Hand-over after the visit to the toy chain's buyer

They want a battery toy for children from three years up: a police car that stands up into a robot by itself, folds back into a car and keeps driving about in both forms. There is no remote control. It needs a siren and flashing roof lamps. It is a cheap gift-season product, and they plan on 200,000 a year.

What the buyer asked for:

- **Robot:** 200 to 260 mm tall, so that it looks like a proper present. It must show a head, shoulders and two arms held out, and be no more than 190 mm wide.
- **Car:** it must fit a box space 310 mm long, 125 mm wide and 110 mm high.
- **Mass:** no more than 500 g with cells, because small children carry it.
- **Change of form:** within 4 s each way, with 5 to 10 s of driving in between.
- **Driving:** at least 0.25 m/s on smooth indoor floors. When it runs into a wall or chair leg it must get away without help.
- **Supply:** 4.5 V from ordinary shop cells, with at least an hour of play on a set.
- **Rough hands:** children will fold it, open it and hold it back while it moves. That must not break it in any pose. The standing robot must also take a backward push of 15 N at the shoulders while the base is held.
- **Safety:** EN 71-1 and EN IEC 62115. The cells must be out of a child's reach without a tool.

It does not have to fit any other product. It lives indoors and dry, and gets dropped and sat on a shelf. Processes and suppliers are ours to choose.

# The design

**What has to move, and how far**

The toy must stand up, show a head and arms, and fold again within 4 s. It also has to drive all the time. At this price I allow two small motors: one for the change of form and one for travel. Everything else follows mechanically.

Below, y runs rearward from the front of the deck and z up from the floor.

**Standing up without standing on its nose**

The simplest layout hinges the whole front half at the hip. The nose is 141 mm ahead of the hip, which sits 45 mm up, so it would reach 186 mm. A car stretched to the 310 mm limit would pass 200 mm, but the bonnet would still stand on edge and make no shoulders.

Instead, floor pan, torso, bonnet and roof form a four-bar linkage. The torso is 124 mm between pivots, the bonnet 54 mm, the roof 124 mm and the chassis 55 mm. The torso swings 90° and the roof 91.5°, and the bonnet ends level but for 5° of nose-down. In the car, bonnet and roof stay 15° short of a straight line, so the linkage cannot pass over centre.

**Arms and head that follow the bonnet**

The robot may be 40 mm wider on each side than the 110 mm car. A 150 mm wing and door panel hinged at one end could open only 15° within that. Two parallel 36 mm links on each side carry the panel 29 mm out and 39 mm forward without turning it.

A horn on the torso moves a slider by 2 × 8 × sin 47.5° = 11.8 mm as the bonnet turns, and the slider swings the links through 85°. A torsion spring on each idler link takes up the play. The head sits under a hatch in the bonnet, and a pin on the roof turns that hatch through 93°.

**Lifting torque, from motor to hip**

Bonnet, head and arms weigh about 86 g and hang on a pivot that starts 122 mm ahead of the hip: 0.086 × 9.81 × 0.122 = 0.10 N m. Torso and roof add about 0.03 N m. With friction I allow 0.18 N m.

A pinion driving the leg's gear sector directly would have to sit 21.5 mm from the hip, which puts the gearbox in the robot's knees. A pair of racks under the legs lets the gearbox sit in the rear body and turns both legs together. The legs end in sectors of a 25-tooth gear of module 1 and the rack pinions have 18 teeth, so the pinions need 0.18 × 9 / 12.5 = 0.13 N m. They are rated at 0.23 N m.

A size 130 motor drives a worm and three spur stages: 36 × 3 × 3.33 × 3.2 = 1152 to 1. At 8000 rpm the pinions turn their 125° in 3.0 s.

**A child's hand against a worm gear**

A worm does not let a hand turn the gears back. With 15 N at the shoulder, 122 mm above the hip, each leg's teeth would see 15 × 122 / 12.5 / 2 = 73 N. That is about 60 MPa at the root of an ABS tooth, beyond its strength.

So a ratchet clutch sits after the third reduction, with only spur teeth between it and the legs. Its spring gives 17 N as the teeth ride over: 17 × 6.1 × tan(35° + 8.5°) = 98 N mm. That is 0.32 N m at the pinions and 0.44 N m at the hip. Each leg's teeth then carry 18 N, or about 15 MPa. In the car, where the bonnet lies closest to the torso's line, the same torque puts 440 / (124 × sin 17°) = 12 N along the linkage.

A backward push on the standing robot goes another way. A lug inside each leg lands on the centre cover 18.5 mm above the hip: 15 × 122 / 18.5 = 99 N, about 50 N a lug. But here the racks' front stop is only 0.02 mm away, closer than mouldings can be held, so it may land first and leave up to 73 N on each leg's teeth. It must move 0.5 mm forward.

The lugs also stop the folded torso. At 4 mm thick they would hang 2.5 mm above the centre cover in the car, and 15 N at the shoulder of a car held in the hand would put 73 N on each leg's teeth. At 6.5 mm their front faces land on the cover's top, again 18.5 mm from the hip, with the same 50 N a lug. The racks' own stop lies 0.5 mm further on.

The racks' thrust reaches 36 N. A forked tongue on the gear case is clamped under the centre cover's rear screws, so away from the end stops this force runs straight from pinions to hip and hardly bends the floor.

**Getting away from a chair leg**

A bumper switch with steering would need another actuator. A turret needs none. The second motor drives a vertical shaft through a 20 to 1 worm, and a pinion on it turns a crown gear, 1.25 to 1, on the axle of two 18 mm wheels. At 8000 rpm they make 320 rpm, or 0.30 m/s.

When the wheels are blocked, the pinion walks the turret round. Each newton at the tyres gives 9 / 1.25 = 7.2 N mm, against an estimated 1.5 N mm of friction in the bush. Turret and rear wheels carry the toy on three points. In the car, the front road wheels clear the floor by 1.3 mm.

**Materials for 200,000 a year**

This volume pays for steel moulds, so all made pieces but the steel ones and the board are injection moulded.

- Shells are ABS with walls of 1 to 1.5 mm and 0.6 to 1° of draft. Slides form the cross holes.
- Lenses are polystyrene.
- Most gears, the links and the slider are acetal. Worms and the separate pinions are PA6, so the power meshes mostly pair unlike plastics.
- Hinge pins and axles are of cold-heading steel, knurled where they are pressed in.

Bonnet and tray shrink unequally, and their posts stand up to 58 mm apart. A 4.5 mm socket, over a post that is 4.23 mm thick at the socket's mouth, takes up 0.27 mm.

**Cells, board and wires**

Three cells in series give 4.5 V. The toy draws about 0.85 A with both motors running, so an hour takes at most 0.85 Ah. AAA cells hold less than half of what AA cells do and leave little margin. I take AA, laid across the floor between the racks.

I reckon with used cells at 1.1 V each, or 3.3 V. A winding for 12,500 rpm at 6 V makes 9400 rpm at 4.5 V, of which the load takes 1400. At 3.3 V it would be left with 6900 - 1400 = 5500 rpm, too slow for the change of form and for travel. So both motors are wound for 16,000 rpm at 6 V: 8800 - 1400 = 7400 rpm at 3.3 V, and 12,000 - 1400 = 10,600 rpm on fresh cells. Each draws 0.32 A instead of 0.25 A, and 2 A when stalled, so its fuse holds 0.5 A and trips at 1 A.

One board carries the controller, two limit switches worked by the racks' tail, and a resettable fuse and a shunt for each motor. The controller drives for 8 s in each form and stops a stalled motor. It reverses the lift when that motor draws more than 0.5 A on the way, as something then blocks it. Motors, speaker, lamps, switches and connectors are bought. Only two bundles cross a hinge, one at the hip and one at the roof. Each hangs there in a free loop and ends in its own plug.

**Building it from the floor up**

1. Turret, travel motor, contacts, board and rear axle go into the floor pan.
2. The racks and the closed gearbox follow.
3. The torso comes already pinned to the centre cover, and the roof already hung in the body.
4. The bonnet is lowered onto the torso's horn and the roof's pin, and its hinge pins enter from the sides.
5. Bumper, push bar and arms follow; ribs on the bumper keep the shoulder pin in. Cells and door come last.

For repair, the body is held by four screws from below, but it comes right off only when the pressed pins between roof and bonnet are drawn. The cell door has a captive M2 screw in a metal insert.

**Check against the brief**

Three changes asked for, the closing of the fixed gaps at the hip, the move of the racks' front stop and the locating dowels of the gear case, are not yet in the model that follows. They hold up its release.

- Robot 230 mm tall and 168 mm wide, with head, shoulders and arms: met.
- Car 274 × 110 × 94 mm over push bar, side pipes and beacon: met.
- Mass: estimated at 380 g. A more cautious estimate gives about 440 g. Both are under 500 g; to be weighed.
- Change in 3.0 s at 8000 rpm, then 8 s of driving: met. At 1.1 V a cell it takes 3.2 s; 4 s is missed only below 6000 rpm, at about 0.9 V a cell.
- Speed 0.30 m/s at 8000 rpm: met. At 1.1 V a cell it is 0.28 m/s; 0.25 m/s is missed only below about 6600 rpm, at 1.0 V a cell.
- Getting away from obstacles: swinging round with the tyres slipping takes about 10 N mm at the shaft, which can give 35, so the torque suffices on paper; to be tested. The turret's cap clears the floor by only 1.5 mm, so carpet will stop it.
- 4.5 V: met. An hour of play: to be tested, and with it whether the cells stay above 1.1 V each.
- Forcing by hand: the clutch slips in every pose when the body is forced off its end stop. Pressing the folded car down, on the floor or held in the hand, loads the legs' lugs and the centre cover instead, with 50 N a lug for 15 N at the shoulder. That, and pulled arms and head, are to be tested.
- 15 N backward push: not shown while the racks' front stop can load the teeth; to be tested once that is moved.
- Drops: not shown; drop tests are needed in both forms.
- Siren and roof lamps: met; the siren's loudness is to be tested.
- EN 71-1 and EN IEC 62115: missed for fingers near the hip, where the closing force is highest; the rest is to be tested. Gaps of fixed width there must be closed to a child's fingers. Which of them let a finger in, and what can cover them clear of the swinging legs, has to be worked out. Those that open and shut as the legs swing cannot be closed, so the controller reverses the lift when its motor's current shows a block; how hard a finger is squeezed before that is to be measured. Cells behind a screw: met.
- Low price: not costed.

Three weak spots remain. The worm's thread rises at 6°, so it holds the lift only while friction stays above about 0.1, and grease works against that. The friction must be measured with the chosen grease; if it is too low, the worm needs a flatter thread. Both worms run on straight teeth, which touch them over a small spot; the travel pair runs longest and will wear first. An endurance run must show whether its wheel needs slanted teeth. The cluster shafts sit in two separate mouldings, so some gearboxes may need fitting by hand. That won't do at 200,000 a year: the two halves need locating dowels, which are not drawn yet.

design.py (build123d, millimetres) builds the pieces and their assembly, and ends with product, the parts list, where each made piece names the folder of its shop programs. Its other words: bodies: what moves as one, the first standing still; joins: how the copies of a body hold; joints: a tree, each at 0 in the pose drawn; flexible: thin and springy; stops: copies that meet at the end of a range; loops: pins that close a linkage; couples: gears, screws, belts and cables; followers: pushed along until they touch; rolls: how it runs on the floor; springs: their two ends; cables: drawn only; order: each copy with the way it comes from, and how far; show: about six seconds of the product at work; along: threaded on before the wire is fixed; yearly: how many are made in a year; spec: the ratings, loads, sizes and flows of such a product; turn: leaves its place by turning; drives: what moves each axis. Part 1 of 4:

FILE: design.py
"""Transforming police car robot. Floor pan, torso, bonnet and roof are a four-bar linkage: a reversing gearbox
drives a pair of racks under the toothed legs, and the bonnet's turning swings out the arms and lifts the head.
A second motor drives a bump-and-go turret. x is the robot's left, y its rear, and the deck begins at y = 0."""

import functools
import math

from build123d import *


# ---- Moulding and fits
WALL, ARM_WALL, DOOR_WALL, THIN_WALL = 1.2, 1.3, 1.5, 1  # the arms stand out and take the knocks; inner housings are thin
DRAFT, LEAST_DRAFT = 1, 0.6
SEAM = 0.05  # cement line between glued pieces
PLAY, PIVOT_PLAY = 0.25, 0.15  # on the diameter of a moulded bearing, and of a pivot of the linkages
SCREW_D, PILOT_D, SCREW_HOLE_D, BOSS_D = 2.2, 1.76, 2.4, 4.4  # tapping screws ST2.2
PIN_D, PIN_SEAT_D, PIN_HEAD_D, PIN_HEAD_H = 2.5, 2.46, 4, 1  # knurled steel pins
PIN_HOLE_D = PIN_D + PLAY
SHAFT_D, SHAFT_SEAT_D, SHAFT_HOLE_D = 2, 1.97, 2.15  # gear shafts
JOURNAL_D, JOURNAL_L, PIN_TIP_L = 3, 3.4, 3  # hinge pins: a knurled tip of SHAFT_D is pressed home to the journal's shoulder
JOURNAL_HOLE_D, PIVOT_LUG_T = JOURNAL_D + PIVOT_PLAY, JOURNAL_L - 0.4


def turned(point, degrees, about=(0, 0)):
    c, s, u, v = math.cos(math.radians(degrees)), math.sin(math.radians(degrees)), point[0] - about[0], point[1] - about[1]
    return about[0] + u * c - v * s, about[1] + u * s + v * c


def polar(centre, radius, degrees):
    return turned((centre[0] + radius, centre[1]), degrees, centre)


def sine(degrees):
    return math.sin(math.radians(degrees))


def bearing(a, b):
    return math.degrees(math.atan2(b[1] - a[1], b[0] - a[0]))


# ---- The four-bar linkage, as (y, z)
# Bonnet and arms are dimensioned where they lie in the car, everything else where it stands in the robot.
A1 = (25, 45)  # torso on chassis
A2 = (4, 167)  # bonnet on torso
FOLD = 90  # the torso's swing
NOSE_DOWN = 5  # the raised bonnet's pitch
A2_CAR = turned(A2, FOLD, A1)
A3_CAR = (-49, 48.6)  # roof on bonnet: in the car, bonnet and roof stay 15 degrees short of a straight line


def raised(point):
    """Where a point (y, z) of the car's bonnet stands in the robot."""
    return turned((point[0] - A2_CAR[0] + A2[0], point[1] - A2_CAR[1] + A2[1]), NOSE_DOWN, A2)


A3 = raised(A3_CAR)
A4_Y = 72  # roof on rear body: equally far from both places of A3
A4 = (A4_Y, (A3[1] + A3_CAR[1]) / 2 - (A4_Y - (A3[0] + A3_CAR[0]) / 2) * (A3[0] - A3_CAR[0]) / (A3[1] - A3_CAR[1]))
ROOF_SWING = (bearing(A4, A3_CAR) - bearing(A4, A3)) % 360

# ---- Arms: two parallel links a side, worked by a slider that the torso's horn moves
LINK_L, LINK_OPEN, LINK_SHUT = 36, -6, 79  # angles from +x
DRIVE_POST, IDLER_POST = (29, -71), (21, -57.3)  # (x, y)
ARM_OUT = tuple(a - b for a, b in zip(polar((0, 0), LINK_L, LINK_OPEN), polar((0, 0), LINK_L, LINK_SHUT)))
HORN_R, HORN_BAR_D = 8, 3.6
BONNET_SWING = FOLD + NOSE_DOWN
SLIDER_TRAVEL = 2 * HORN_R * sine(BONNET_SWING / 2)
HORN_CAR = polar(A2_CAR, HORN_R, 90 - BONNET_SWING / 2)
LINK_SWING = LINK_SHUT - LINK_OPEN
TAIL_R, TAIL_OPEN = SLIDER_TRAVEL / 2 / sine(LINK_SWING / 2), 180 - LINK_SWING / 2
TAIL_PIN = polar(DRIVE_POST, TAIL_R, TAIL_OPEN)

# ---- Head hatch: its fork rides on a pin of the roof
A7_CAR, FORK_WAY, FORK_ENTRY, FORK_PIN_R = (-53, 46.5), -102, -94, 10
FORK_PIN = polar(A7_CAR, FORK_PIN_R, FORK_WAY)
HATCH_SWING = bearing(A7_CAR, turned(FORK_PIN, ROOF_SWING + NOSE_DOWN, A3_CAR)) - FORK_WAY

# ---- Road wheels
TYRE_D, TYRE_W, RIM_D, RIM_W, HUB_L, TREAD_BLOCKS = 36, 11.5, 28, 3.5, 13, 44
TRACK_X = 52  # outer face of each wheel, in the car
REAR_AXLE, FRONT_AXLE = (101, TYRE_D / 2), (-51, 19.3)

SIDES = (1, -1)


# ---- Features. An outline lies across an axis: (y, z) across x, (x, z) across y, (x, y) across z.
def spot(axis, level, u, v):
    return Vector(*{"x": (level, u, v), "y": (u, level, v), "z": (u, v, level)}[axis])


def rectangle(u0, u1, v0, v1, r=0):
    return [(u0, v0, r), (u1, v0, r), (u1, v1, r), (u0, v1, r)]


def whole(half):
    """An outline from its half at u >= 0."""
    return [*half, *((-p[0], *p[1:]) for p in half[::-1] if p[0])]


def inset(outline, d):
    """The outline with every side moved inward by d."""
    ring = list(zip(outline[-1:] + outline[:-1], outline, outline[1:] + outline[:1]))
    way = math.copysign(1, sum(p[0] * b[1] - b[0] * p[1] for _, p, b in ring))
    moved = []
    for a, p, b in ring:
        n, m = (polar((0, 0), way, bearing(s, t) + 90) for s, t in ((a, p), (p, b)))
        k = d / (1 + n[0] * m[0] + n[1] * m[1])
        convex = math.copysign(1, way * (n[0] * m[1] - n[1] * m[0]))
        moved.append((p[0] + k * (n[0] + m[0]), p[1] + k * (n[1] + m[1]), max(p[2] - convex * d, 0.2) if p[2:] and p[2] else 0))
    return moved


def wire(axis, level, outline):
    """A closed outline; a corner's third number is its radius."""
    corners, runs = [spot(axis, level, *p[:2]) for p in outline], []
    for k, p in enumerate(corners):
        r = outline[k][2] if outline[k][2:] else 0
        a, b = (corners[k - 1] - p).normalized(), (corners[(k + 1) % len(corners)] - p).normalized()
        half = math.radians(a.get_angle(b)) / 2
        runs.append((p + a * (r / math.tan(half)), p + (a + b).normalized() * (r / math.sin(half) - r), p + b * (r / math.tan(half))) if r else (p,))
    edges = []
    for run, after in zip(runs, runs[1:] + runs[:1]):
        edges += [Edge.make_three_point_arc(*run)] if run[1:] else []
        edges += [Edge.make_line(run[-1], after[0])] if (run[-1] - after[0]).length > 1e-6 else []
    return Wire(edges)


def pad(axis, outline, start, end, draft=DRAFT):
    """The outline at start, extruded to end; with draft it narrows on the way."""
    base = wire(axis, start, outline)
    if not draft:
        return Solid.extrude(Face(base), spot(axis, end - start, 0, 0))
    top = inset(outline, abs(end - start) * math.tan(math.radians(draft)))
    if any(p[2] for p in top):
        return Solid.make_loft([base, wire(axis, end, top)], ruled=True)
    low, high = [spot(axis, start, *p[:2]) for p in outline], [spot(axis, end, *p[:2]) for p in top]
    sides = [(low[k - 1], low[k], high[k], high[k - 1]) for k in range(len(low))]
    return Solid(Shell([Face(Wire.make_polygon(f)) for f in (low, high, *sides)]))


def block(axis, u0, u1, v0, v1, start, end, draft=DRAFT, r=0):
    return pad(axis, rectangle(u0, u1, v0, v1, r), start, end, draft)


def peg(axis, centre, d, start, end, draft=0):
    """A round boss, pin or hole."""
    plane, length = Plane(spot(axis, start, *centre), z_dir=spot(axis, end - start, 0, 0)), abs(end - start)
    if draft:
        return Solid.make_cone(d / 2, d / 2 - length * math.tan(math.radians(draft)), length, plane)
    return Solid.make_cylinder(d / 2, length, plane)


def pilot(axis, centre, start, end):
    """The cored hole for a tapping screw, which enters at start."""
    return peg(axis, centre, PILOT_D, start, end, LEAST_DRAFT)


def lathe(axis, centre, profile):
    """A profile of (radius, level[, corner radius]) revolved about the axis."""
    plane = Plane(spot(axis, 0, *centre), z_dir=spot(axis, 1, 0, 0))
    return plane.location * Solid.revolve(Face(wire("y", 0, profile)), 360, Axis.Z)


def bar(a, b, w):
    """The outline of a bar of width w with round ends about a and b."""
    way, r = bearing(a, b), w / 2
    return [(*polar(end, r * math.sqrt(2), way + turn), r * 0.98) for end, turn in ((b, -45), (b, 45), (a, 135), (a, 225))]


def stripe(path, w):
    """The outline of a line of width w along a path."""
    ways = [bearing(a, b) for a, b in zip(path, path[1:])]
    bends = [(a, (b - a + 180) % 360 - 180) for a, b in zip(ways[:1] + ways, ways + ways[-1:])]
    left, right = ([polar(p, s * w / 2 / sine(90 - turn / 2), way + turn / 2 + 90) for p, (way, turn) in zip(path, bends)] for s in SIDES)
    return left + right[::-1]


def facets(points, paired=False):
    """A faceted, convex body over its corners; paired: they are also mirrored across x = 0."""
    with BuildPart() as body:
        ConvexPolyhedron(list({*points, *((-x, y, z) for x, y, z in points if paired)}))
    return body.part.solid()


def curve(points):
    """A fair curve that is drawn toward the points between its two ends."""
    n = len(points)
    return Edge.make_bspline(points, [0] * 3 + list(range(1, n - 2)) + [n - 2] * 3, 2)


def panel(axis, rows):
    """A smooth body through rows of (level, points): each is a fair curve, closed by a straight line."""
    sections = [[spot(axis, level, *p[:2]) for p in points] for level, points in rows]
    return Solid.make_loft([Wire([curve(s), Edge.make_line(s[-1], s[0])]) for s in sections])


def both(*shapes):
    """The shapes and their mirror images across x = 0."""
    return [*shapes, *(s.mirror(Plane.YZ) for s in shapes)]


def cut(shapes):
    add(shapes, mode=Mode.SUBTRACT)


def keep(shape):
    add(shape, mode=Mode.INTERSECT)


def within(shape, *others):
    """What the others have in common with the shape."""
    return [solid for other in others for solid in (other & shape).solids()]


def outside(shape, *others):
    """What the others have beyond the shape."""
    return [solid for other in others for solid in (other - shape).solids()]


def gear(module, teeth, phase=0, backlash=0.12, shift=0):
    """Involute teeth at 20 degrees about the origin, on z = 0; one tooth is centred at the angle phase."""
    pitch = module * teeth / 2
    base, tip, root = pitch * sine(70), pitch + module * (1 + shift / 2), pitch - module * (1.25 - shift)
    involute = lambda r: math.sqrt(max(r / base, 1) ** 2 - 1) - math.acos(min(base / r, 1))
    thick = math.pi * module / 2 + 2 * shift * module * math.tan(math.radians(20)) - backlash / 2
    half = lambda r: math.degrees(thick / 2 / pitch + involute(pitch) - involute(r))
    flank, edges = (root, (root + tip) / 2, tip), []
    for k in range(teeth):
        at = phase + 360 * k / teeth
        up, down = ([polar((0, 0), r, at + s * half(r)) for r in flank] for s in (-1, 1))
        edges += [Edge.make_three_point_arc(*up), Edge.make_line(up[2], down[2]), Edge.make_three_point_arc(*down[::-1])]
        edges.append(Edge.make_line(down[0], polar((0, 0), root, at + 360 / teeth - half(root))))
    return Face(Wire(edges))


def teeth_between(face, start, end):
    return Solid.extrude(Pos(0, 0, start) * face, (0, 0, end - start))


# ---- Torso: sections (z, half outline from the breastbone round to the open back)
TORSO_ROWS = [
    (72, [(0, 16.5), (7, 16), (15, 8.8), (27, 8.8), (30.4, 15), (31.2, 22)]),
    (88, [(0, 11), (7, 10.5), (15, 6.2), (27.7, 6.2), (31.2, 13), (31.9, 18.5)]),
    (96, [(0, 3.5), (8, 5), (15, 4.9), (27.9, 4.9), (31.7, 11.5), (32.3, 16)]),
    (105, [(0, -1), (8, 0.5), (15, 3.5), (28, 3.5), (32.2, 11), (32.8, 15)]),
    (116, [(0, -3), (8, -2), (16, 0.5), (23, 2.5), (29.5, 9), (30, 14)]),
    (123, [(0, -5.5), (8, -5), (16, -1), (22, 2.5), (26.5, 8), (27, 13)]),
    (129, [(0, -8.3), (8, -8), (20.5, -2.5), (24.5, 1), (28, 8), (28.5, 13)]),
    (134, [(0, -9.3), (8, -9.2), (20, -4.5), (26, 0.3), (31, 9), (31.5, 15.5)]),
    (142, [(0, -9.3), (8, -9.2), (17, -7.3), (26.2, -1.5), (31, 8), (31.5, 14)]),
    (150, [(0, -5.5), (8, -5.3), (19, -4), (26.6, -1), (30, 7), (30.5, 12)]),
    (155, [(0, -2.5), (8, -2.3), (19, -1.2), (25, 1.6), (27.5, 7), (28, 11)]),
]
TORSO_TOP, CROTCH_Z, THIGH_Z, TORSO_WALL = 154, 79, 74.5, 1.3
TORSO_ENDS = whole([(8.5, CROTCH_Z), (14, THIGH_Z), (40, THIGH_Z), (40, TORSO_TOP)])
LEG_X, LEG_T = 32.2, 4.4
LEG_ROWS = [
    (77.5, [(29.6, 13), (31.8, 13), (33.3, 18), (33.5, 22.5), (29.5, 22.5)]),
    (69, [(31.45, 15), (33, 15), (35, 20), (35.2, 26.5), (31.3, 26.5)]),
    (58, [(32.4, 17.6), (34.4, 17.6), (36.2, 22), (36.4, 30.6), (32.2, 30.6)]),
]
SECTOR_MODULE, SECTOR_TEETH = 1, 25
SECTOR_R = SECTOR_MODULE * SECTOR_TEETH / 2
HIP_PIN_D, HIP_HOLE_D = PIN_D, PIN_D + PIVOT_PLAY
# A hand that pushes the robot backward ends on a lug inside each leg and a shoulder of the centre cover, not on the teeth.
# The lug is so thick that in the car its front lands on the cover's top, before the racks reach their own stop.
LEG_STOP_X, LEG_STOP_Y, LEG_STOP_Z0, LEG_STOP_Z1, LEG_STOP_T = 27.6, 27.5, 61, 66, 6.48
LUG_X, LUG_T, EAR_X, EAR_T = 14, 3, 19.2, 3.2  # the torso's shoulder lugs, and the bonnet's ears outside them
DOME_Z, DOME_SEAT_Y, LAMP_SEAT_Y = 134, -7.5, -5.7
DOME = whole([(3, 126), (7, 129.5), (7.3, 133.5), (4.3, 141), (2, 142.5)])
BACK_Y, BACK_SCREW = 12.5, (19, 110)
VENT_X, VENT_SEAT, VENT_LEAN = 21.3, (6.2, 88), 9.1
CHEST_PLATE = [(8.3, 144), (16.5, 149.6), (16, 141.2), (22, 127.8), (15.4, 124), (9.3, 133.4)]
CHEST_SLOTS = [[(10.6 + 2 * k, 136 - 3.3 * k), (15.3 + 1.5 * k, 139.3 - 3.2 * k), (16.1 + 1.5 * k, 137.6 - 3.2 * k), (11.6 + 2 * k, 134.3 - 3.3 * k)] for k in range(3)]
BELT = whole([(2.4, 110.3), (4.4, 113), (20.3, 120.3), (26, 122.6), (40, 122.6), (40, 113.8), (30.5, 113.2), (25.7, 110.1), (9.6, 103.7), (6, 96), (3.4, 93)])


@functools.cache
def torso_form(grown=0.0, back=0.0):
    """The torso as a solid, grown all round and drawn on toward the back."""
    sections = []
    for z, half in TORSO_ROWS:
        (x0, y0), (x1, y1) = half[-2:]
        outline = inset(whole(half), -grown)[: len(half)]
        outline[-1] = (outline[-2][0] + (x1 - x0) / (y1 - y0) * (y1 + back - outline[-2][1]), y1 + back)
        sections.append(wire("z", z, whole(outline)))
    return Solid.make_loft(sections, ruled=True)


def stencil(outlines, back=30, front=-20, draft=0):
    """Outlines on the torso's front, each also mirrored, run right through it."""
    single = [o for o in outlines if min(p[0] for p in o) < 0]
    paired = [o for o in outlines if o not in single]
    prisms = [pad("y", o, back, front, draft) for o in single + paired + [[(-p[0], *p[1:]) for p in o] for o in paired]]
    return prisms[0].fuse(*prisms[1:]) if prisms[1:] else prisms[0]


def lug(outline, x0, x1, axis, start, end):
    """A plate with this outline in (y, z), thinning from start to end along the pull axis."""
    return (pad("x", outline, x0 - 1, x1 + 1, 0) & block(axis, x0, x1, -300, 300, start, end, LEAST_DRAFT)).solid()


def leg_inner_side():
    """All that lies inside the leg's drafted inner face."""
    return pad("z", [(20, 0), (LEG_X + 0.25, 0), (LEG_X - 0.2, 40), (20, 40)], 25, 58.5, 0)


def make_torso():
    horn, outer = raised(HORN_CAR), LEG_X + LEG_T
    with BuildPart() as torso:
        add(torso_form())
        # armour plates, collar and abdomen
        add(within(torso_form(0.6, -0.2), stencil([CHEST_PLATE, whole([(3.2, 116.5), (5, 123.5)]), stripe([(6.3, 128), (11.6, 121.7), (20.5, 125.2)], 1.4)])))
        add(within(torso_form(1.1, -0.3), stencil([
            stripe([(19.8, 152.6), (17.9, 148), (17.7, 141.5), (23.8, 130), (33, 135.6)], 1.6),
            stripe([(11.5, 152.8), (3.6, 144.6)], 2),
            stripe([(-6.6, 141), (-4.4, 144), (0, 145.2), (4.4, 144), (6.6, 141)], 2.2)])))
        # panel lines
        cut(outside(torso_form(-0.4, 3), stencil([
            stripe([(29.6, 146.9), (21.4, 139.7), (24.8, 133), (30.2, 136.5)], 0.7),
            *[stripe([(23.6 + 0.6 * k, 139.7 - 1.7 * k), (28.8, 144.2 - 2 * k)], 0.7) for k in range(4)],
            stripe([(17.2, 152.3), (7.6, 145.3)], 0.6),
            whole([(1.5, 119), (2.5, 122.4)]),
            stripe([(5.4, 115), (8.2, 118.6), (20.5, 123.4)], 0.7),
            stripe([(10.5, 100.4), (25.5, 104.8), (31.5, 106.2)], 0.6),
            stripe([(29.2, 99.6), (31.8, 101.8)], 0.6),
            stripe([(29.2, 94.4), (31.4, 95.3)], 0.6),
            stripe([(7.6, 92.5), (13.8, 95)], 0.6),
            stripe([(7.6, 83.3), (13.8, 81.6)], 0.6),
            stripe([(-6.4, 86.8), (6.4, 86.8)], 0.6),
            stripe([(-5.5, 92.6), (0, 89.6), (5.5, 92.6)], 0.6)])))
        keep(pad("y", TORSO_ENDS, 24, -14))
        # ribbed hip fins and knee guards
        add(both(
            facets([(31.8, 11.8, 105.4), (29.8, 11.8, 113), (33.6, 13, 105.4), (32.6, 13, 113), (34.4, 18, 105.4), (33.3, 18, 113), (32.4, 18, 105.4), (30.4, 18, 113)]),
            facets([(28.4, 10.4, 78), (29.4, 10.6, 82), (32.2, 13, 78), (32, 14, 86), (33.8, 18.5, 77), (33.2, 18, 87), (34.1, 23, 76), (33.3, 20.5, 91), (30.6, 23, 76), (31.9, 20.5, 91), (31.6, 15, 91)])))
        cut(both(*[block("y", 33.4 - 0.22 * k, 36, 106.2 + 1.4 * k, 107 + 1.4 * k, 19, 12, LEAST_DRAFT) for k in range(5)],
                 *[block("y", 33.1 - 0.15 * k, 37, 78.4 + 1.9 * k, 79.4 + 1.9 * k, 24, 14, LEAST_DRAFT) for k in range(4)]))
        # legs
        add(both(*[facets([(x, y, z) for z, section in pair for x, y in section]) for pair in zip(LEG_ROWS, LEG_ROWS[1:])]))
        with BuildPart(mode=Mode.PRIVATE) as shank:
            add(Plane.YZ.location * Pos(*A1) * teeth_between(gear(SECTOR_MODULE, SECTOR_TEETH, 270, 0.2), LEG_X - 0.4, outer))
            keep(pad("x", [(5, 53.2), (18, 51.2), (32, 51.2), (32, 28), (5, 28)], 30, 40, 0))
            add(pad("x", [(17.4, 58.3), (17, 49), (32.8, 40), (32.8, 55), (31, 58.3)], LEG_X - 0.4, outer))
            cut([leg_inner_side(), peg("x", A1, HIP_HOLE_D, 30, 40)])
        add(both(shank.part, block("y", LEG_STOP_X, LEG_X + 1, LEG_STOP_Z0, LEG_STOP_Z1, LEG_STOP_Y, LEG_STOP_Y - LEG_STOP_T)))
        cut(within(pad("y", inset(TORSO_ENDS, TORSO_WALL), 30, -14), torso_form(-TORSO_WALL, 8)))
        # neck opening, shoulder lugs and the horn that works the arms' slider
        cut(block("y", -13, 13, 151, 156, 14, -0.5, 2))
        add(both(lug([(2, 153), (12, 153), (8, 163), (horn[0] + 3.2, horn[1] + 0.5, 2), (horn[0] - 0.5, horn[1] + 3.2, 2), (-0.5, 169, 3), (0.5, 163)], LUG_X, LUG_X + LUG_T, "y", 14, -2)))
        add([peg("x", horn, HORN_BAR_D, -LUG_X - 1, LUG_X + 1), *both(peg("x", A2, 5.6, LUG_X + 1, EAR_X - 0.15))])
        cut(peg("x", A2, HIP_HOLE_D, -20, 20))
        # seat of the chest lamp and its dome, light slots, bosses for the back
        add(within(torso_form(-0.7, 1), pad("y", inset(DOME, -1.3), -10, LAMP_SEAT_Y)))
        cut([pad("y", DOME, DOME_SEAT_Y, -14, -2), peg("y", (0, DOME_Z), 3.1, -10, 0), stencil(CHEST_SLOTS)])
        add(both(*within(torso_form(-0.7, 1), peg("y", BACK_SCREW, BOSS_D + 0.4, 0, BACK_Y, DRAFT))))
        cut(both(pilot("y", BACK_SCREW, BACK_Y, BACK_Y - 7.5), peg("y", (VENT_X, VENT_SEAT[1] + 0.15), 2.85, 0, 12), peg("y", (14, 111), 2.6, -5, 8)))
    return torso.part


def make_belt():
    with BuildPart() as belt:
        add(within(torso_form(1.9, -0.6), stencil([BELT], 15, -7, LEAST_DRAFT)))
        add(within(torso_form(2.9, -0.9), stencil([whole([(2.9, 93.8), (4.9, 107.8)]), [(7, 105), (6.6, 110.4), (22, 117.6), (27.2, 120.3), (29.6, 114), (25.5, 111), (22.3, 112.3), (11.6, 107.2)]], 15, -7, LEAST_DRAFT)))
        cut(outside(torso_form(2.3, 3), stencil([rectangle(-3.4 + 0.3 * k, 3.4 - 0.3 * k, 102.2 - 2.7 * k, 103.3 - 2.7 * k) for k in range(3)])))
        cut(torso_form(SEAM, 6))
        add(both(*within(torso_form(1, 1), peg("y", (14, 111), 2.5, 3.5, -4))))
    return belt.part


def make_thigh_vent():
    """Stands on z = 0, its length along y."""
    foot = [(4.6, 14.4), (6.3, 6), (6.3, -7), (3.6, -11.3)]
    top = [(3.8, 13.6, 3.2), (3.8, -5.4, 4.4), (2.6, -9.6, 2.2)]
    with BuildPart() as vent:
        add(facets([(x, y, 0) for x, y in foot] + top, paired=True))
        cut(facets([(x - 1.3, y - math.copysign(1.4, y), -0.1) for x, y in foot] + [(2.9, 12.4, 1.4), (2.9, -5, 2.5), (1.8, -8.6, 0.8)], paired=True))
        add(peg("z", (0, 0), 2.5, 2.6, -2))
        cut([block("z", -2.8, 2.8, y, y + 0.8, 3.45 - 0.063 * y, 6, 0) for y in (-4.2 + 1.55 * k for k in range(11))])
    return vent.part


def make_chest_dome():
    def gem(wall, base):
        crown = [(0, -12 + wall, 134), (3.2 - wall / 2, -11.6 + wall, 131), (2.4 - wall / 2, -11.6 + wall, 137), (2 - wall / 2, -10.6 + wall, 127.8 + wall), (1.5 - wall / 2, -10.6 + wall, 141 - wall)]
        return facets([(p[0], y, p[1]) for y, d in ((base, 0.1), (-9.3 + wall / 2, 0.4)) for p in inset(DOME, wall + d)] + crown, paired=True)

    with BuildPart() as dome:
        add(gem(0, DOME_SEAT_Y - SEAM))
        cut([gem(1.1, DOME_SEAT_Y), peg("y", (0, DOME_Z), 3.2, -7, -10.4)])
    return dome.part


def make_torso_back():
    with BuildPart() as back:
        add(pad("y", whole([(27.6, 90, 2), (29.5, 105), (24, 119, 2)]), BACK_Y, BACK_Y + THIN_WALL, 0))
        cut([*both(peg("y", BACK_SCREW, SCREW_HOLE_D, 10, 16)), pad("y", bar((0, 96), (0, 86), 4), 10, 16, 0)])  # the lamp's lead is laid into the notch
    return back.part


# ---- Bonnet: sections (y, half outline from the crown over bulge, valley and wing top to the side)
BONNET_ROWS = [
    (-111, [(0, 47.7), (15, 47.4), (21, 45.8), (27, 45.5), (31, 50), (39, 50.4), (42.4, 46), (43.2, 36)]),
    (-99, [(0, 50.8), (15, 50.5), (21, 49), (27, 48.8), (31, 52), (39, 52.3), (42.8, 47), (43.6, 36)]),
    (-84, [(0, 52.5), (14.5, 52.3), (20, 51.4), (26, 51.3), (31, 53.2), (39, 53.2), (43.1, 48), (44, 36)]),
    (-65, [(0, 53.6), (14, 53.4), (19.5, 53), (25.5, 53), (31, 53.8), (39, 53.8), (43.2, 49), (44.1, 36)]),
    (-44, [(0, 54.6), (14, 54.4), (19, 54.2), (25, 54.2), (31, 54.3), (39, 54.1), (43.2, 50), (44.1, 36)]),
]
BONNET_SILL_Z, LAMP_FACE_Y, GRILLE_Y = 38, -106, -109
BONNET_PLAN = whole([(19.5, GRILLE_Y), (21.5, LAMP_FACE_Y), (41.5, LAMP_FACE_Y), (46, -101), (46, -45.5)])
WING_NOTCH = [(-81.5, 30), (-81.5, BONNET_SILL_Z - 0.5), (-76, 42.3), (-70, 43.5), (-64, 49.2), (-53, 50.7), (-40, 50.8), (-40, 30)]
HATCH_W, HATCH_FRONT_Y = 25.4, -91.4
HEADLAMP, HEADLAMP_D, INDICATOR, INDICATOR_PANEL = (35.6, 44.3), 10, (25.3, 42.4), (21.9, 28.9, 39, 45.8)
GRILLE = whole([(20.5, 38.2), (18.8, 47.6, 2.5)])
# the tray under the bonnet
SHELF_Z, LINK_Z, LINK_T, SLIDER_Z, SLIDER_T = 36.8, 38.2, 3, 41.5, 2
POST_D, POST_TOP, SPIGOT_L, SLEEVE_D, SLEEVE_L = 4.4, 46.6, 0.7, 6.6, 7.5
POST_SOCKET_D, POST_BORE_D = 4.5, 2.6  # the bonnet's sockets and the posts' screw bores take up the unequal shrinkage of bonnet and tray
SLIDER_X0, SLIDER_X1, FORK_X, FORK_Y, FLANGE_X = 13.6, 19, 13, 3.7, 16.3
BRIDGE_Z, SHOULDER_SEAT_D = SLIDER_Z + SLIDER_T + 0.3, PIN_D + 0.1
LINK_W, LINK_PIN_L, TAIL_PIN_D = 7, 3.65, 3.4
BUMPER_SCREW, BUMPER_SCREW_Y = (38.3, 31), -97
TRUNNION_D, CHEEK_X, ROOF_LUG_X, HEAD_FORK_T = 3, 13.2, 16.4, 2.6
# A torsion spring on each idler link takes up the play of the arm's pivots and of its drive, and shuts the door on its stop: 5 N mm shut, 13 open.
ARM_SPRING_WIRE, ARM_SPRING_R, ARM_SPRING_PITCH, ARM_SPRING_TURNS, ARM_SPRING_WOUND = 0.5, 3.85, 0.55, 5, 145
SPRING_PEG_R, SPRING_PEG_D, FIXED_LEG_AT, FIXED_LEG_L, MOVING_LEG_L = 8, 2, 135, 6, 7.5
SPRING_PEG_L = 8  # it keeps the upper leg when the coil cocks or rides up its sleeve
MOVING_LEG_AT = LINK_OPEN + math.degrees(math.acos((ARM_SPRING_R + (ARM_SPRING_WIRE + SPRING_PEG_D) / 2) / SPRING_PEG_R))
ARM_SPRING_COIL = 360 * ARM_SPRING_TURNS + FIXED_LEG_AT - MOVING_LEG_AT
ARM_SPRING_H = ARM_SPRING_PITCH * ARM_SPRING_COIL / 360
ARM_SPRING_Z = LINK_Z + LINK_T + 0.1 + (ARM_SPRING_WIRE + ARM_SPRING_H) / 2
UPPER_BAR_Z, LOWER_BAR_Z, BAR_D, LOOP_X = 37.2, 27.6, 2.8, 44.6
BAR_RUN = [(32, -112), (45.4, -107)]
LOOP = Pos(*BAR_RUN[1], 0) * Rot(0, 0, -DRAFT) * Pos(-BAR_RUN[1][0], -BAR_RUN[1][1], 0)  # the side loop opens rearward, for draft
FOG_LAMP = (20, 32.5)


@functools.cache
def bonnet_form(wall=0.0):
    rows = []
    for y, half in BONNET_ROWS:
        lowered = [(x, z - wall) for x, z in half[:-3]] + [(half[-3][0] - wall / 2, half[-3][1] - wall), (half[-2][0] - wall, half[-2][1] - wall / 2), (half[-1][0] - wall, half[-1][1] - wall)]
        rows.append((y + wall / 4, [(-x, z) for x, z in lowered[:0:-1]] + lowered))
    return panel("y", rows)


def make_bonnet():
    room = whole([(18.2, GRILLE_Y + WALL), (20.4, LAMP_FACE_Y + 3), (41, LAMP_FACE_Y + 3), (46, -98.5), (46, -40)])
    with BuildPart() as bonnet:
        add(bonnet_form())
        # a swage along each side, and lips beside the hatch
        add(both(*within(bonnet_form(-0.35), block("z", 41.9, 47, -103, -72, BONNET_SILL_Z - 1, 41.6)), *within(bonnet_form(-1.1), block("z", HATCH_W / 2 - 0.5, 14.6, -66, -50, 52.9, 57))))
        keep(pad("z", BONNET_PLAN, BONNET_SILL_Z, 58))
        cut(within(pad("z", room, 35, 58), bonnet_form(WALL + 0.1)))
        cut(both(pad("x", WING_NOTCH, 34, 50, 0)))
        # lamp bezels and pockets, grille opening
        add(both(pad("y", [(29.6, BONNET_SILL_Z + 0.1), (41.6, BONNET_SILL_Z + 0.1), (41.4, 50.4, 4), (29.8, 50.4, 4)], LAMP_FACE_Y + 1.5, LAMP_FACE_Y - 2, 3) & block("z", 25, 45, LAMP_FACE_Y - 1.1, -100, BONNET_SILL_Z, 52)))
        cut(both(peg("y", HEADLAMP, HEADLAMP_D + 0.2, LAMP_FACE_Y - 1.1, LAMP_FACE_Y + 1.8, 5), peg("y", INDICATOR, 5.6, LAMP_FACE_Y - 0.1, LAMP_FACE_Y + 1.6, 8)))
        cut(both(block("y", *INDICATOR_PANEL, LAMP_FACE_Y - 0.2, LAMP_FACE_Y + 0.5, 10, 0.8)))
        add(both(peg("y", INDICATOR, 4, LAMP_FACE_Y + 1.7, LAMP_FACE_Y + 0.8, 35)))
        cut(block("z", -17.3, 17.3, GRILLE_Y - 1, GRILLE_Y + 2.2, 36, 45.6, LEAST_DRAFT))
        # screw bosses over the link posts, ribs that keep the slider and the hatch's trunnions down
        add(both(*within(bonnet_form(0.7),
                         *[peg("z", post, 6.6, 54, POST_TOP - SPIGOT_L, DRAFT) for post in (DRIVE_POST, IDLER_POST)],
                         block("z", 16, 17.4, -92, -76, 54, SLIDER_Z + SLIDER_T + 0.2, LEAST_DRAFT),
                         block("z", 13.8, 15.6, A7_CAR[0] - 1.45, A7_CAR[0] + 1.45, 55, A7_CAR[1] + TRUNNION_D / 2 + 0.1, LEAST_DRAFT))))
        cut(both(*[hole for post in (DRIVE_POST, IDLER_POST) for hole in (peg("z", post, POST_SOCKET_D, 44, POST_TOP), pilot("z", post, POST_TOP, POST_TOP + 5))]))
        # the hatch's opening, with the ledges on which it shuts
        ledge = [turned((A7_CAR[0] + HATCH_INNER_Y - deep, A7_CAR[1] + along), HATCH_SWING, A7_CAR) for along, deep in ((32, 0.02), (35.5, 0.02), (35.4, 1.2), (32.1, 1.2))]
        add(both(*within(bonnet_form(0.7), block("z", HATCH_W / 2, 14.4, ledge[1][0] - 0.2, ledge[0][0] + 0.2, 53, ledge[2][1] - 0.05, LEAST_DRAFT))))
        cut(pad("z", [(x, y, 2.5 * (y < -50)) for x, y, _ in rectangle(-HATCH_W / 2 - 0.3, HATCH_W / 2 + 0.3, HATCH_FRONT_Y, -40)], 45, 58, 0))
        add(both(pad("x", ledge, 11.2, 14, 0)))
    return bonnet.part


def make_headlamp():
    """Its back lies on z = 0."""
    with BuildPart() as lens:
        add(peg("z", (0, 0), HEADLAMP_D - 1, 0, 1.2))
        add(within(peg("z", (0, 0), HEADLAMP_D - 1.4, 0.5, 3), *[peg("y", (1.7 * k, 1.1), 1.5, -6, 6) for k in range(-2, 3)]))
    return lens.part


def make_grille():
    face = GRILLE_Y - SEAM
    with BuildPart() as grille:
        add(pad("y", GRILLE, face, face - 1.9, 3))
        add(block("y", -17.1, 17.1, 38.3, 45.5, face - 0.5, face + 1.2, 0))
        cut(pad("y", whole([(18.8, 39.3), (17.6, 46.2, 1.5)]), face - 2, face - 1.1, 10))
        cut([block("y", x - 0.6, x + 0.6, z, z + 1, face - 2, face - 0.2, 0) for x in (1.9 * k + 0.95 for k in range(-9, 9)) for z in (39.6, 41.25, 42.9, 44.55)])
    return grille.part


def bumper_form(wall=0.0, back=0.0):
    """Bumper and chin: a half plan at each of three heights."""
    rows = [(12.8, [(0, -103.4), (18, -102.8), (40.3, -99.3), (43, -87)]), (26, [(0, -108.8), (19, -108), (42.3, -103.8), (44, -85)]), (BONNET_SILL_Z - SEAM, [(0, -108.8), (19, -108), (42.3, -103.8), (44, -82)])]
    corners = [(max(x - wall, 0), y + (back if k == 3 else wall), z) for z, half in rows for k, (x, y) in enumerate(half)]
    return facets([(x, y, z + (wall - 0.03 * (y + 99) + 0.3 if z < 20 else wall + 0.011 * (y + 82) if z > 30 else 0)) for x, y, z in corners], paired=True)


def make_bumper():
    with BuildPart() as bumper:
        add(bumper_form())
        slots = [block("y", 26 - 0.5 * k, 37.5 - 0.5 * k, z, z + 1, -115, -95, 0) for k, z in enumerate((22.6, 19.4, 16.2))]
        lines = [block("y", -21 + k, 21 - k, z, z + 0.7, -115, -95, 0) for k, z in enumerate((22.8, 19.4))]
        ribs = [block("y", 29, 41, z, z + 0.8, -115, -95, 0) for z in (29.6, 32, 34.4)]
        cut(outside(bumper_form(0.5, 1), *both(*slots, *ribs), *lines))
        cut([bumper_form(WALL + 0.1, 2), block("y", -19, 19, 10, 15.2, -106, -96, DRAFT), block("y", -38, 38, 10, 20, -80, -98.6, DRAFT)])
        add(both(*within(bumper_form(0.7, 1), pad("y", bar(BUMPER_SCREW, (44, BUMPER_SCREW[1]), BOSS_D + 0.4), -108, BUMPER_SCREW_Y))))
        add(both(*within(bumper_form(0.7, 1), block("y", EAR_X + EAR_T + 0.4, EAR_X + EAR_T + 1.6, A2_CAR[1] - 2, A2_CAR[1] + 2, -109, A2_CAR[0] + 2, LEAST_DRAFT))))  # ribs that keep the shoulder pin in
        add(outside(bumper_form(WALL + 0.1, 2), block("y", -3.5, 3.5, 12.6, 16.5, -102, -104.8, 3, 1.2)))  # block between the shoulder lugs
        cut(both(pilot("y", BUMPER_SCREW, BUMPER_SCREW_Y, BUMPER_SCREW_Y - 5.6), peg("y", FOG_LAMP, 3.1, -112, -104)))
    return bumper.part


def make_push_bar():
    side_loop = [(-107, 36), (-107, 38.4), (-85.5, 39, 1), (-86, 36), (-94, 26.4, 1), (-107, 26.5), (-107, 28.8), (-95.2, 28.9), (-89.2, 36.3)]
    with BuildPart() as guard:
        for z in (UPPER_BAR_Z, LOWER_BAR_Z):
            with BuildLine(Plane.XY.offset(z)) as run:
                FilletPolyline(*[(-x, y) for x, y in BAR_RUN[::-1]], *BAR_RUN, radius=8)
            add([Solid.sweep(Face(Wire.make_circle(BAR_D / 2, Plane(run.line @ 0, z_dir=run.line % 0))), run.wire()), *both(Pos(*BAR_RUN[1], z) * Solid.make_sphere(BAR_D / 2 + 0.15))])
        add(both(LOOP * pad("x", side_loop, LOOP_X, LOOP_X + 2, 5)))
        add(both(peg("x", (-112, UPPER_BAR_Z), 4.2, 28, 30.6), peg("x", (-112, LOWER_BAR_Z), 3.7, 22.8, 25)))  # clamps
        add(both(*[block("y", x - 0.7, x + 0.7, LOWER_BAR_Z, UPPER_BAR_Z, BAR_RUN[0][1], y) for x, y in ((8, -108.9), (26.6, -107.2))]))
        add(both(lathe("y", FOG_LAMP, [(0, -116.2), (3.7, -116, 0.8), (4.1, BAR_RUN[0][1]), (4, -108.3), (1.5, -108.3), (1.5, -105), (0, -105)])))
        cut(both(peg("y", FOG_LAMP, 1.2, -104, -113)))
    return guard.part


def make_tray():
    top, outer, rear, r = LINK_Z - 0.2, EAR_X + EAR_T, A3_CAR[0] + 3.2, (TRUNNION_D + PIVOT_PLAY) / 2
    shelf = [(CHEEK_X, -95), (EAR_X, -95), (EAR_X, -102.7), (outer, -102.7), (outer, BUMPER_SCREW_Y), (41.2, BUMPER_SCREW_Y), (41.2, -93), (28, -86, 6), (34, -68, 2), (31.6, -62.6), (25, -53.4, 2), (ROOF_LUG_X, -53.4), (ROOF_LUG_X, rear), (CHEEK_X, rear)]
    leg = polar(IDLER_POST, ARM_SPRING_R + ARM_SPRING_WIRE / 2 - 0.03, FIXED_LEG_AT)
    cheek = [(x, leg[1] + x - leg[0]) for x in (CHEEK_X, ROOF_LUG_X)] + [(ROOF_LUG_X, rear), (CHEEK_X, rear)]
    with BuildPart() as tray:
        add(both(pad("z", shelf, SHELF_Z, top, 0), block("z", CHEEK_X, CHEEK_X + 2.2, -82, -50, SHELF_Z, SHELF_Z - 5, LEAST_DRAFT)))
        # ribbed bridge over the slider, guides and rails
        add([pad("z", whole([(15, -105), (EAR_X - 0.5, -102.5), (EAR_X + 0.8, -102.5), (EAR_X + 0.8, -95.3)]), BRIDGE_Z, BRIDGE_Z + 1.8, 0), block("z", -EAR_X - 1, EAR_X + 1, -97, -95.5, BRIDGE_Z + 1, BRIDGE_Z + 3.4),
             *both(pad("y", [(EAR_X, top), (EAR_X + 0.8, top), (EAR_X + 0.8, BRIDGE_Z), (EAR_X - 0.06, BRIDGE_Z)], -102.5, -95.3, 0)),
             *both(block("z", EAR_X, EAR_X + 2, -102.7, -83, top, BRIDGE_Z + 1.8, LEAST_DRAFT), block("z", FLANGE_X + 0.2, FLANGE_X + 1.4, -93.5, -72, top, SLIDER_Z - 0.1, LEAST_DRAFT))])
        add(both(*[peg("z", post, POST_D, top, POST_TOP, LEAST_DRAFT) for post in (DRIVE_POST, IDLER_POST)]))
        cut(both(*[peg("z", post, POST_BORE_D, SHELF_Z, POST_TOP, LEAST_DRAFT) for post in (DRIVE_POST, IDLER_POST)]))
        add(both(block("z", 29.2, 31.4, -66, -63, SHELF_Z, 35.52)))  # pads that rest on the folded torso
        add(both(block("z", 31, COVER_PLATE_X - 0.03, -74.5, -70, SHELF_Z, top, 0)))  # stops under the drive links: a hand's grip on the car's wings ends here, not in the linkage
        # ears for the torso, tabs for the bumper, and the cheeks that carry hatch and roof and hold the springs' legs
        add(both(lug([(-101, SHELF_Z), (-100.6, 20.4, 3.3), (-93.4, 20.4, 3.3), (-91, SHELF_Z)], EAR_X, outer, "z", SHELF_Z, 20),
                 block("z", BUMPER_SCREW[0] - 3.4, 41.2, BUMPER_SCREW_Y, BUMPER_SCREW_Y + 1.8, SHELF_Z, 28.6, LEAST_DRAFT),
                 (pad("z", cheek, top, 52, LEAST_DRAFT) & pad("x", [(-61, 37), (-61, 48.4), (A7_CAR[0], 48.4), (A7_CAR[0], 51.6), (rear + 0.2, 51.6, 3), (rear + 0.2, 37)], 12, 18, 0)).solid()))
        cut([peg("x", A2_CAR, SHOULDER_SEAT_D, -24, 24), peg("x", A3_CAR, SHAFT_SEAT_D, -18, 18), pad("x", [(A7_CAR[0] + u, A7_CAR[1] + v, corner) for u, v, corner in whole([(r - 0.02, -r, r - 0.05), (r + 0.1, 7, 0)])], -17, 17, 0)])
        cut(both(pad("y", bar(BUMPER_SCREW, (BUMPER_SCREW[0], 25), SCREW_HOLE_D), -99, -94, 0)))
    return tray.part


def make_slider():
    y, slot, top, tail = HORN_CAR[0], HORN_BAR_D / 2 + 0.08, SLIDER_Z + SLIDER_T, TAIL_PIN[1] + 3.4
    crown = A2_CAR[1] + HORN_R + slot + 0.3  # the fork's slot ends just over the horn's highest place
    plan = whole([(SLIDER_X1 - 1.2, y - FORK_Y), (SLIDER_X1, y - 1.4), (SLIDER_X1, tail - 8.4), (25.4, tail - 6.8), (25.4, tail), (SLIDER_X0, tail), (SLIDER_X0, y + FORK_Y)])
    flanges = whole([(FLANGE_X, y - FORK_Y), (FLANGE_X, tail), (SLIDER_X0, tail), (SLIDER_X0, y + FORK_Y)])
    with BuildPart() as slider:
        add([pad("z", plan, top, SLIDER_Z, LEAST_DRAFT), pad("z", inset(flanges, 0.05), SLIDER_Z, LINK_Z + 0.3, LEAST_DRAFT)])
        add(block("z", -FORK_X, FORK_X, y - FORK_Y + 0.12, y + FORK_Y - 0.12, LINK_Z + 0.3, 27.6, LEAST_DRAFT))
        cut(pad("x", [(y - slot - 0.7, 27), (y - slot - 0.02, 28.8), (y - slot + 0.03, crown, 1.7), (y + slot - 0.03, crown, 1.7), (y + slot + 0.02, 28.8), (y + slot + 0.7, 27)], -FLANGE_X, FLANGE_X, 0))
        cut(block("z", -11.4, 11.4, y - slot, y + slot, top, crown + 1.6))
        cut(both(pad("z", bar((DRIVE_POST[0] - TAIL_R - 0.1, TAIL_PIN[1]), (TAIL_PIN[0] + 0.1, TAIL_PIN[1]), TAIL_PIN_D + PIVOT_PLAY), 40, 45, 0)))
    return slider.part


def arm_link():
    """Its post is the origin, its far end lies along x."""
    with BuildPart() as link:
        with BuildSketch():
            with Locations((LINK_L / 2, 0)):
                Rectangle(LINK_L, LINK_W)
            Circle(4.2)
            with Locations((LINK_L, 0)):
                Circle(LINK_W / 2)
        extrude(amount=LINK_T)
        add([peg("z", (0, 0), SLEEVE_D, LINK_T, SLEEVE_L, LEAST_DRAFT), peg("z", (LINK_L, 0), POST_D, LINK_T, LINK_T + LINK_PIN_L)])
        cut([peg("z", (0, 0), POST_D + PIVOT_PLAY, 0, SLEEVE_L, LEAST_DRAFT), pilot("z", (LINK_L, 0), LINK_T + LINK_PIN_L, 0)])
    return link.part


def make_idler_link():
    with BuildPart() as link:
        add([arm_link(), peg("z", (SPRING_PEG_R, 0), SPRING_PEG_D, LINK_T, LINK_T + SPRING_PEG_L, LEAST_DRAFT)])
    return link.part


def drive_link():
    tail = polar((0, 0), TAIL_R, TAIL_OPEN - LINK_OPEN)
    with BuildPart() as link:
        add(arm_link())
        add([pad("z", bar(polar((0, 0), 5, TAIL_OPEN - LINK_OPEN), tail, 4.6), 0, LINK_T, 0), peg("z", tail, TAIL_PIN_D, LINK_T, LINK_T + 2.4)])
    return link.part


def make_left_drive_link():
    return drive_link()


def make_right_drive_link():
    with BuildPart() as link:
        add(mirror(drive_link(), Plane.XZ, mode=Mode.PRIVATE))
    return link.part


def arm_spring_legs():
    """Where the moving and the fixed leg leave the coil, and their tips."""
    legs = ((MOVING_LEG_AT, -MOVING_LEG_L, -ARM_SPRING_H / 2), (FIXED_LEG_AT, FIXED_LEG_L, ARM_SPRING_H / 2))
    return [[Vector(*turned((ARM_SPRING_R, reach), at), z) for reach in (0, length)] for at, length, z in legs]


def make_arm_spring():
    r, half = ARM_SPRING_WIRE / 2, (ARM_SPRING_H + ARM_SPRING_WIRE) / 2
    with BuildPart() as spring:
        add(lathe("z", (0, 0), rectangle(ARM_SPRING_R - r - 0.01, ARM_SPRING_R + r + 0.01, -half - 0.01, half + 0.01)))
        add([Solid.make_cylinder(r, (tip - root).length, Plane(root, z_dir=tip - root)) for root, tip in arm_spring_legs()])
    return spring.part


# ---- Head, upright, about the hatch's hinge
HATCH_TOP, HATCH_INNER_Y, HEAD_SPLIT_Y = 36.6, 5.9, -6.5
HEAD = whole([(8.6, 5.5), (10.4, 8), (10.6, 15), (11.6, 20.5), (10.3, 31.8), (4.6, 31.9), (4, 33)])
HEAD_SCREW, HATCH_PIN = (0, 19), polar((0, 0), FORK_PIN_R, FORK_WAY)

FACE_KEY_L, FACE_KEY_PLAY = 2.5, 0.1  # a key behind the crest enters the hatch's crest and keeps the face from turning on its screw


def head_fork_slot():
    """The head's weight keeps the front flank on the pin; the rear flank opens out, to let the pin in as the bonnet is lowered."""
    r = JOURNAL_HOLE_D / 2
    front, rear = [(-2, -r, 1.2), (7.7, -r, 0), (9.6, -r - 0.9, 0)], [(9.6, r + 0.6, 0), (7.7, r, 0), (-2, r, 1.2)]
    return [(*turned((HATCH_PIN[0] + u, HATCH_PIN[1] + v), way, HATCH_PIN), corner) for way, flank in ((FORK_WAY, front), (FORK_ENTRY, rear)) for u, v, corner in flank]


def make_hatch():
    outer = HATCH_INNER_Y + WALL
    fork = [turned(p, FORK_WAY) for p in ((5, -5.2), (18.8, -3.9), (18.4, 5), (8, 5.2))]
    with BuildPart() as hatch:
        add(pad("y", [(-HATCH_W / 2, -2), (HATCH_W / 2, -2), (HATCH_W / 2, HATCH_TOP, 3), (-HATCH_W / 2, HATCH_TOP, 3)], HATCH_INNER_Y, outer, 0))
        add(pad("y", inset(HEAD, -0.3), HATCH_INNER_Y, HEAD_SPLIT_Y, 1.4))
        cut(pad("y", inset(HEAD, 1.2), HEAD_SPLIT_Y, HATCH_INNER_Y))
        add(peg("y", HEAD_SCREW, 7.8, HATCH_INNER_Y, HEAD_SPLIT_Y, DRAFT))
        cut([peg("y", HEAD_SCREW, 5.3, outer, HEAD_SPLIT_Y + WALL, DRAFT), peg("y", HEAD_SCREW, SCREW_HOLE_D, -8, 0)])
        # cheeks with the trunnions, and the fork that the roof's pin works
        cheek = pad("z", [(10.1, 6.2), (HATCH_W / 2, 6.2), (HATCH_W / 2 + 0.1, 0), (HATCH_W / 2, -3), (10.2, -3)], -3, 12, 0)
        add(both(pad("x", [(6.2, -2), (6.2, 11), (4.2, 6.2), (-2.4, 2.4, 1), (-2.4, -1.9, 1)], 9, 14, 0) & cheek, peg("x", (0, 0), TRUNNION_D, 12, 15.8)))
        add(lug([(6.2, -2), (6.2, 6), (-3, 5.8), (*fork[0], 3), (*fork[1], 0.8), (*fork[2], 0.8), fork[3]], -HEAD_FORK_T / 2, HEAD_FORK_T / 2, "y", 6.2, -10))
        cut(pad("x", head_fork_slot(), -3, 3, 0))
    return hatch.part


def make_face():
    def skull(w):
        back = HEAD_SPLIT_Y + w / 10
        return [facets([(10.7 - w, back, 15.5), (11.6 - w, back, 20.5), (10.3 - w, back, 31.8 - w), (11.2 - w, -15 + w, 20.5), (10.35 - w, -15.6 + w, 16.2), (10 - w, -15 + w, 31.5 - w), (8.5 - w, -19.6 + w, 17), (5.2 - w / 2, -20.6 + w, 30.8 - w), (4.4 - w / 2, -23 + w, 25), (3.5 - w / 2, -22.8 + w, 16.5 + w)], paired=True),
                facets([(8.6 - w, back, 5.5 + w), (10.4 - w, back, 8 + w / 2), (10.6 - w, back, 18), (9.2 - w, -18.6 + w, 18), (9.2 - w, -18.4 + w, 12), (8.6 - w, -16 + w, 8 + w / 2), (6 - w, -18 + w, 5.9 + w), (6.4 - w, -21.6 + w, 17 + w), (3.6 - w / 2, -21 + w, 6.2 + w)], paired=True)]

    with BuildPart() as face:
        add(skull(0))
        # crest, jewel and mouth guard
        add([facets([(3.9, HEAD_SPLIT_Y, 33), (4.6, HEAD_SPLIT_Y, 30.5), (3.4, -17, 32.6), (2.3, -22.3, 30.8), (3.8, -19, 29), (2, -24.3, 26.5), (2.8, -22, 24)], paired=True),
             facets([(1.2, -25.1, 27), (1.4, -25.4, 25), (0.6, -25.6, 23.8), (1.9, -23, 27.8), (2.1, -23, 23), (1.9, -22.4, 25)], paired=True),
             facets([(0, -24.2, 13.6), (3.9, -22.8, 13.9), (1.4, -23.5, 16), (1.5, -22.4, 8.6), (4.5, -20.3, 13.9), (1.9, -20.3, 16.3), (1.9, -20.3, 8.1)], paired=True)])
        # the mask: nose guard, eye plates and horns
        add(both(facets([(-0.1, -25.2, 23.6), (2.7, -25, 25.7), (5.6, -24.5, 24.1), (3.5, -23.5, 17.4), (-0.1, -24.8, 18.1), (1.3, -25.8, 22.3), (-0.2, -21.5, 17.1), (-0.2, -21.5, 23.8), (2.7, -21.5, 26), (5.8, -19.5, 24.3), (3.7, -21, 17.1)]),
                 facets([(8.6, -22.8, 25.8), (5.5, -24.4, 24), (5, -23.6, 19.8), (8.7, -20.7, 16.7), (10.7, -20.6, 19.1), (10.3, -15.2, 16.3), (11.15, -14.6, 20.5), (4.6, -20, 19.6), (5.2, -19, 24.3), (8.2, -18, 16.4), (8.5, -16.4, 26)]),
                 facets([(9.9, -16.9, 31.3), (8.2, -17.6, 31.2), (8.5, -22.7, 25.7), (10.6, -20.4, 19.4), (11.12, -14.5, 20.8), (9.97, -14.5, 31.45), (7.9, -16, 25), (7.9, -15.6, 31.3)])))
        cut(pad("y", whole([(0.5, 18.6), (1.1, 22)]), -27, -24.3, 4))
        cut(outside(skull(0.45)[1], *both(*[pad("y", stripe([(5.4, z), (8.2, z + 1.4)], 0.7), -24, -18.9, 0) for z in (10, 12)])))
        cut(outside(skull(0.3)[1], *both(*[pad("y", stripe(path, 0.5), -24, -16.5, 0) for path in ([(5.2, 13.7), (8.3, 14.9)], [(4.2, 7.9), (7, 8.7)])])))  # edges of the cheek plates
        cut(skull(WALL))
        add(pad("y", inset(HEAD, WALL + FACE_KEY_PLAY)[5:9], HEAD_SPLIT_Y, HEAD_SPLIT_Y + FACE_KEY_L, 2))
        add(peg("y", HEAD_SCREW, BOSS_D + 0.6, -22.2, HEAD_SPLIT_Y, DRAFT))
        cut(pilot("y", HEAD_SCREW, HEAD_SPLIT_Y, HEAD_SPLIT_Y - 7))
    return face.part

# ---- Left arm, where it lies in the car: sections (y, outline from the sill up to the waist line)
WING_ROWS = [
    (-86, [(47, 9), (47.2, 20), (47.2, 32), (47.1, 42), (46.8, 49), (46.4, 56)]),
    (-52, [(48, 9), (48.4, 20), (48.6, 32), (48.4, 42), (47.8, 49), (46.6, 56)]),
    (-18, [(50.4, 9), (51.4, 20), (51.9, 32), (51.8, 42), (49.6, 49), (45.8, 56)]),
    (24, [(51, 9), (52, 20), (52.6, 32), (52.6, 42), (50.2, 49), (46, 56)]),
    (68, [(51, 9), (52, 20), (52.6, 32), (52.6, 42), (50.2, 49), (46, 56)]),
]
WING = [(-83.4, 11.8, 1), (-82.4, 34, 22), (-68, 46, 18), (-45.5, 48.2), (-42, 53.4), (60.5, 54.2), (67, 41, 12), (61.5, 16.5), (28, 16.5), (28, 11.2), (-29, 10.8)]
ARCH_R, FLARE_R = 21, 31.5
DOOR_SEAM = [(0.8, 55), (0, 40), (-1.4, 16.6), (27, 16.6)]
COVER_X, COVER_PLATE_X, COVER_SCREWS = 37.4, 42.4, ((-19, 19), (-19, 33), (-77.4, 19))
MIRROR_Y, MIRROR_Z, BRACKET_Z, SIDE_PIPE = 11, 50, 41.3, ((-10.2, 14.2), (25.2, 14.2))
DOOR_HANDLE = ((55, 45.3), (61, 45.3))
DOOR_STOP, DOOR_STOP_X = (58, 36), 47.55  # it shuts on the quarter panel
LINK_ENDS = [polar(post, LINK_L, LINK_SHUT) for post in (DRIVE_POST, IDLER_POST)]


@functools.cache
def wing_form(wall=0.0):
    """Everything inside the wing's skin, or inside a skin so much further in."""
    sections = []
    for y, points in WING_ROWS:
        skin = [Vector(x - wall * (1.15 if z > 45 else 1), y * (1 + wall / 200), z + wall / 5 * (z - 32) / 23) for x, z in points]
        corners = [skin[-1], Vector(38 - wall, skin[0].Y, skin[-1].Z), Vector(38 - wall, skin[0].Y, skin[0].Z), skin[0]]
        sections.append(Wire([curve(skin), *(Edge.make_line(a, b) for a, b in zip(corners, corners[1:]))]))
    return Solid.make_loft(sections)


def arch(centre, r, spread=0.5):
    """A wheel opening that widens a little toward the floor."""
    y, z = centre
    return [(y - r - spread, z - 22), (y + r + spread, z - 22), (y + r, z + r, r * 0.97), (y - r, z + r, r * 0.97)]


def wing():
    flare = lambda w: lathe("x", FRONT_AXLE, [(0, 40 - w), (0, 53 - w), (22 - w / 4, 53 - w), (27.2 - w * 0.6, 51.6 - w, 1), (FLARE_R + 1.6 - w * 1.2, 45 - w), (FLARE_R + 1.6 - w * 1.2, 40 - w)])
    with BuildPart() as part:
        add([wing_form(), flare(0)])
        cut(outside(wing_form(0.4), pad("x", stripe(DOOR_SEAM[:3], 0.6), 40, 56, 0)))
        add(within(wing_form(-0.7), pad("x", bar(*DOOR_HANDLE, 1.4), 50, 53, 0)))
        # side pipe, hollow behind
        with BuildPart(mode=Mode.PRIVATE) as pipe:
            add(pad("x", bar(*SIDE_PIPE, 4.6), 50, 54.6, 2))
            fillet(pipe.edges().group_by(Axis.X)[-1], 1.9)
        add([pipe.part, lathe("x", SIDE_PIPE[0], [(0, 50), (2.8, 50), (2.65, 55.1, 2.2), (0, 55.1)])])
        cut([wing_form(DOOR_WALL), flare(ARM_WALL), pad("x", bar(*SIDE_PIPE, 2), 48, 53, 2)])
        keep(pad("x", WING, 40, 58, 0))
        cut(pad("x", arch(FRONT_AXLE, ARCH_R), 38, 58, 0))
        cut([peg("x", polar(FRONT_AXLE, 24.4, angle), 2, 53, 51.9, 12) for angle in (20, 55, 90, 125, 160)])  # rivet dimples
        add(within(wing_form(0.7), *[peg("x", at, BOSS_D + 0.4, 53, COVER_PLATE_X + ARM_WALL, DRAFT) for at in COVER_SCREWS[:2]], block("x", MIRROR_Y - 3, MIRROR_Y + 3, MIRROR_Z - 1.5, 53.6, 50, 43.5), peg("x", DOOR_STOP, 2, 53, DOOR_STOP_X, DRAFT)))
        rib = [(52, -14), (48, -14), (44.4, MIRROR_Y - 4), (44.4, MIRROR_Y + 6), (47.6, 31), (52, 31)]  # it carries the door past the mirror's socket
        add(within(wing_form(0.7), pad("z", rib, 45, 55, 0) & block("x", -20, 40, MIRROR_Z - 1.4, MIRROR_Z - 0.2, 51, 43, LEAST_DRAFT)))
        add(within(flare(0.7), peg("x", COVER_SCREWS[2], BOSS_D + 0.4, 53, COVER_PLATE_X + ARM_WALL, DRAFT)))
        cut([pilot("x", at, COVER_PLATE_X + ARM_WALL, 49.8) for at in COVER_SCREWS])
        cut(block("x", MIRROR_Y - 1.6, MIRROR_Y + 1.6, MIRROR_Z - 0.1, 56, 43, 50.5, LEAST_DRAFT))  # socket for the mirror
    return part.part
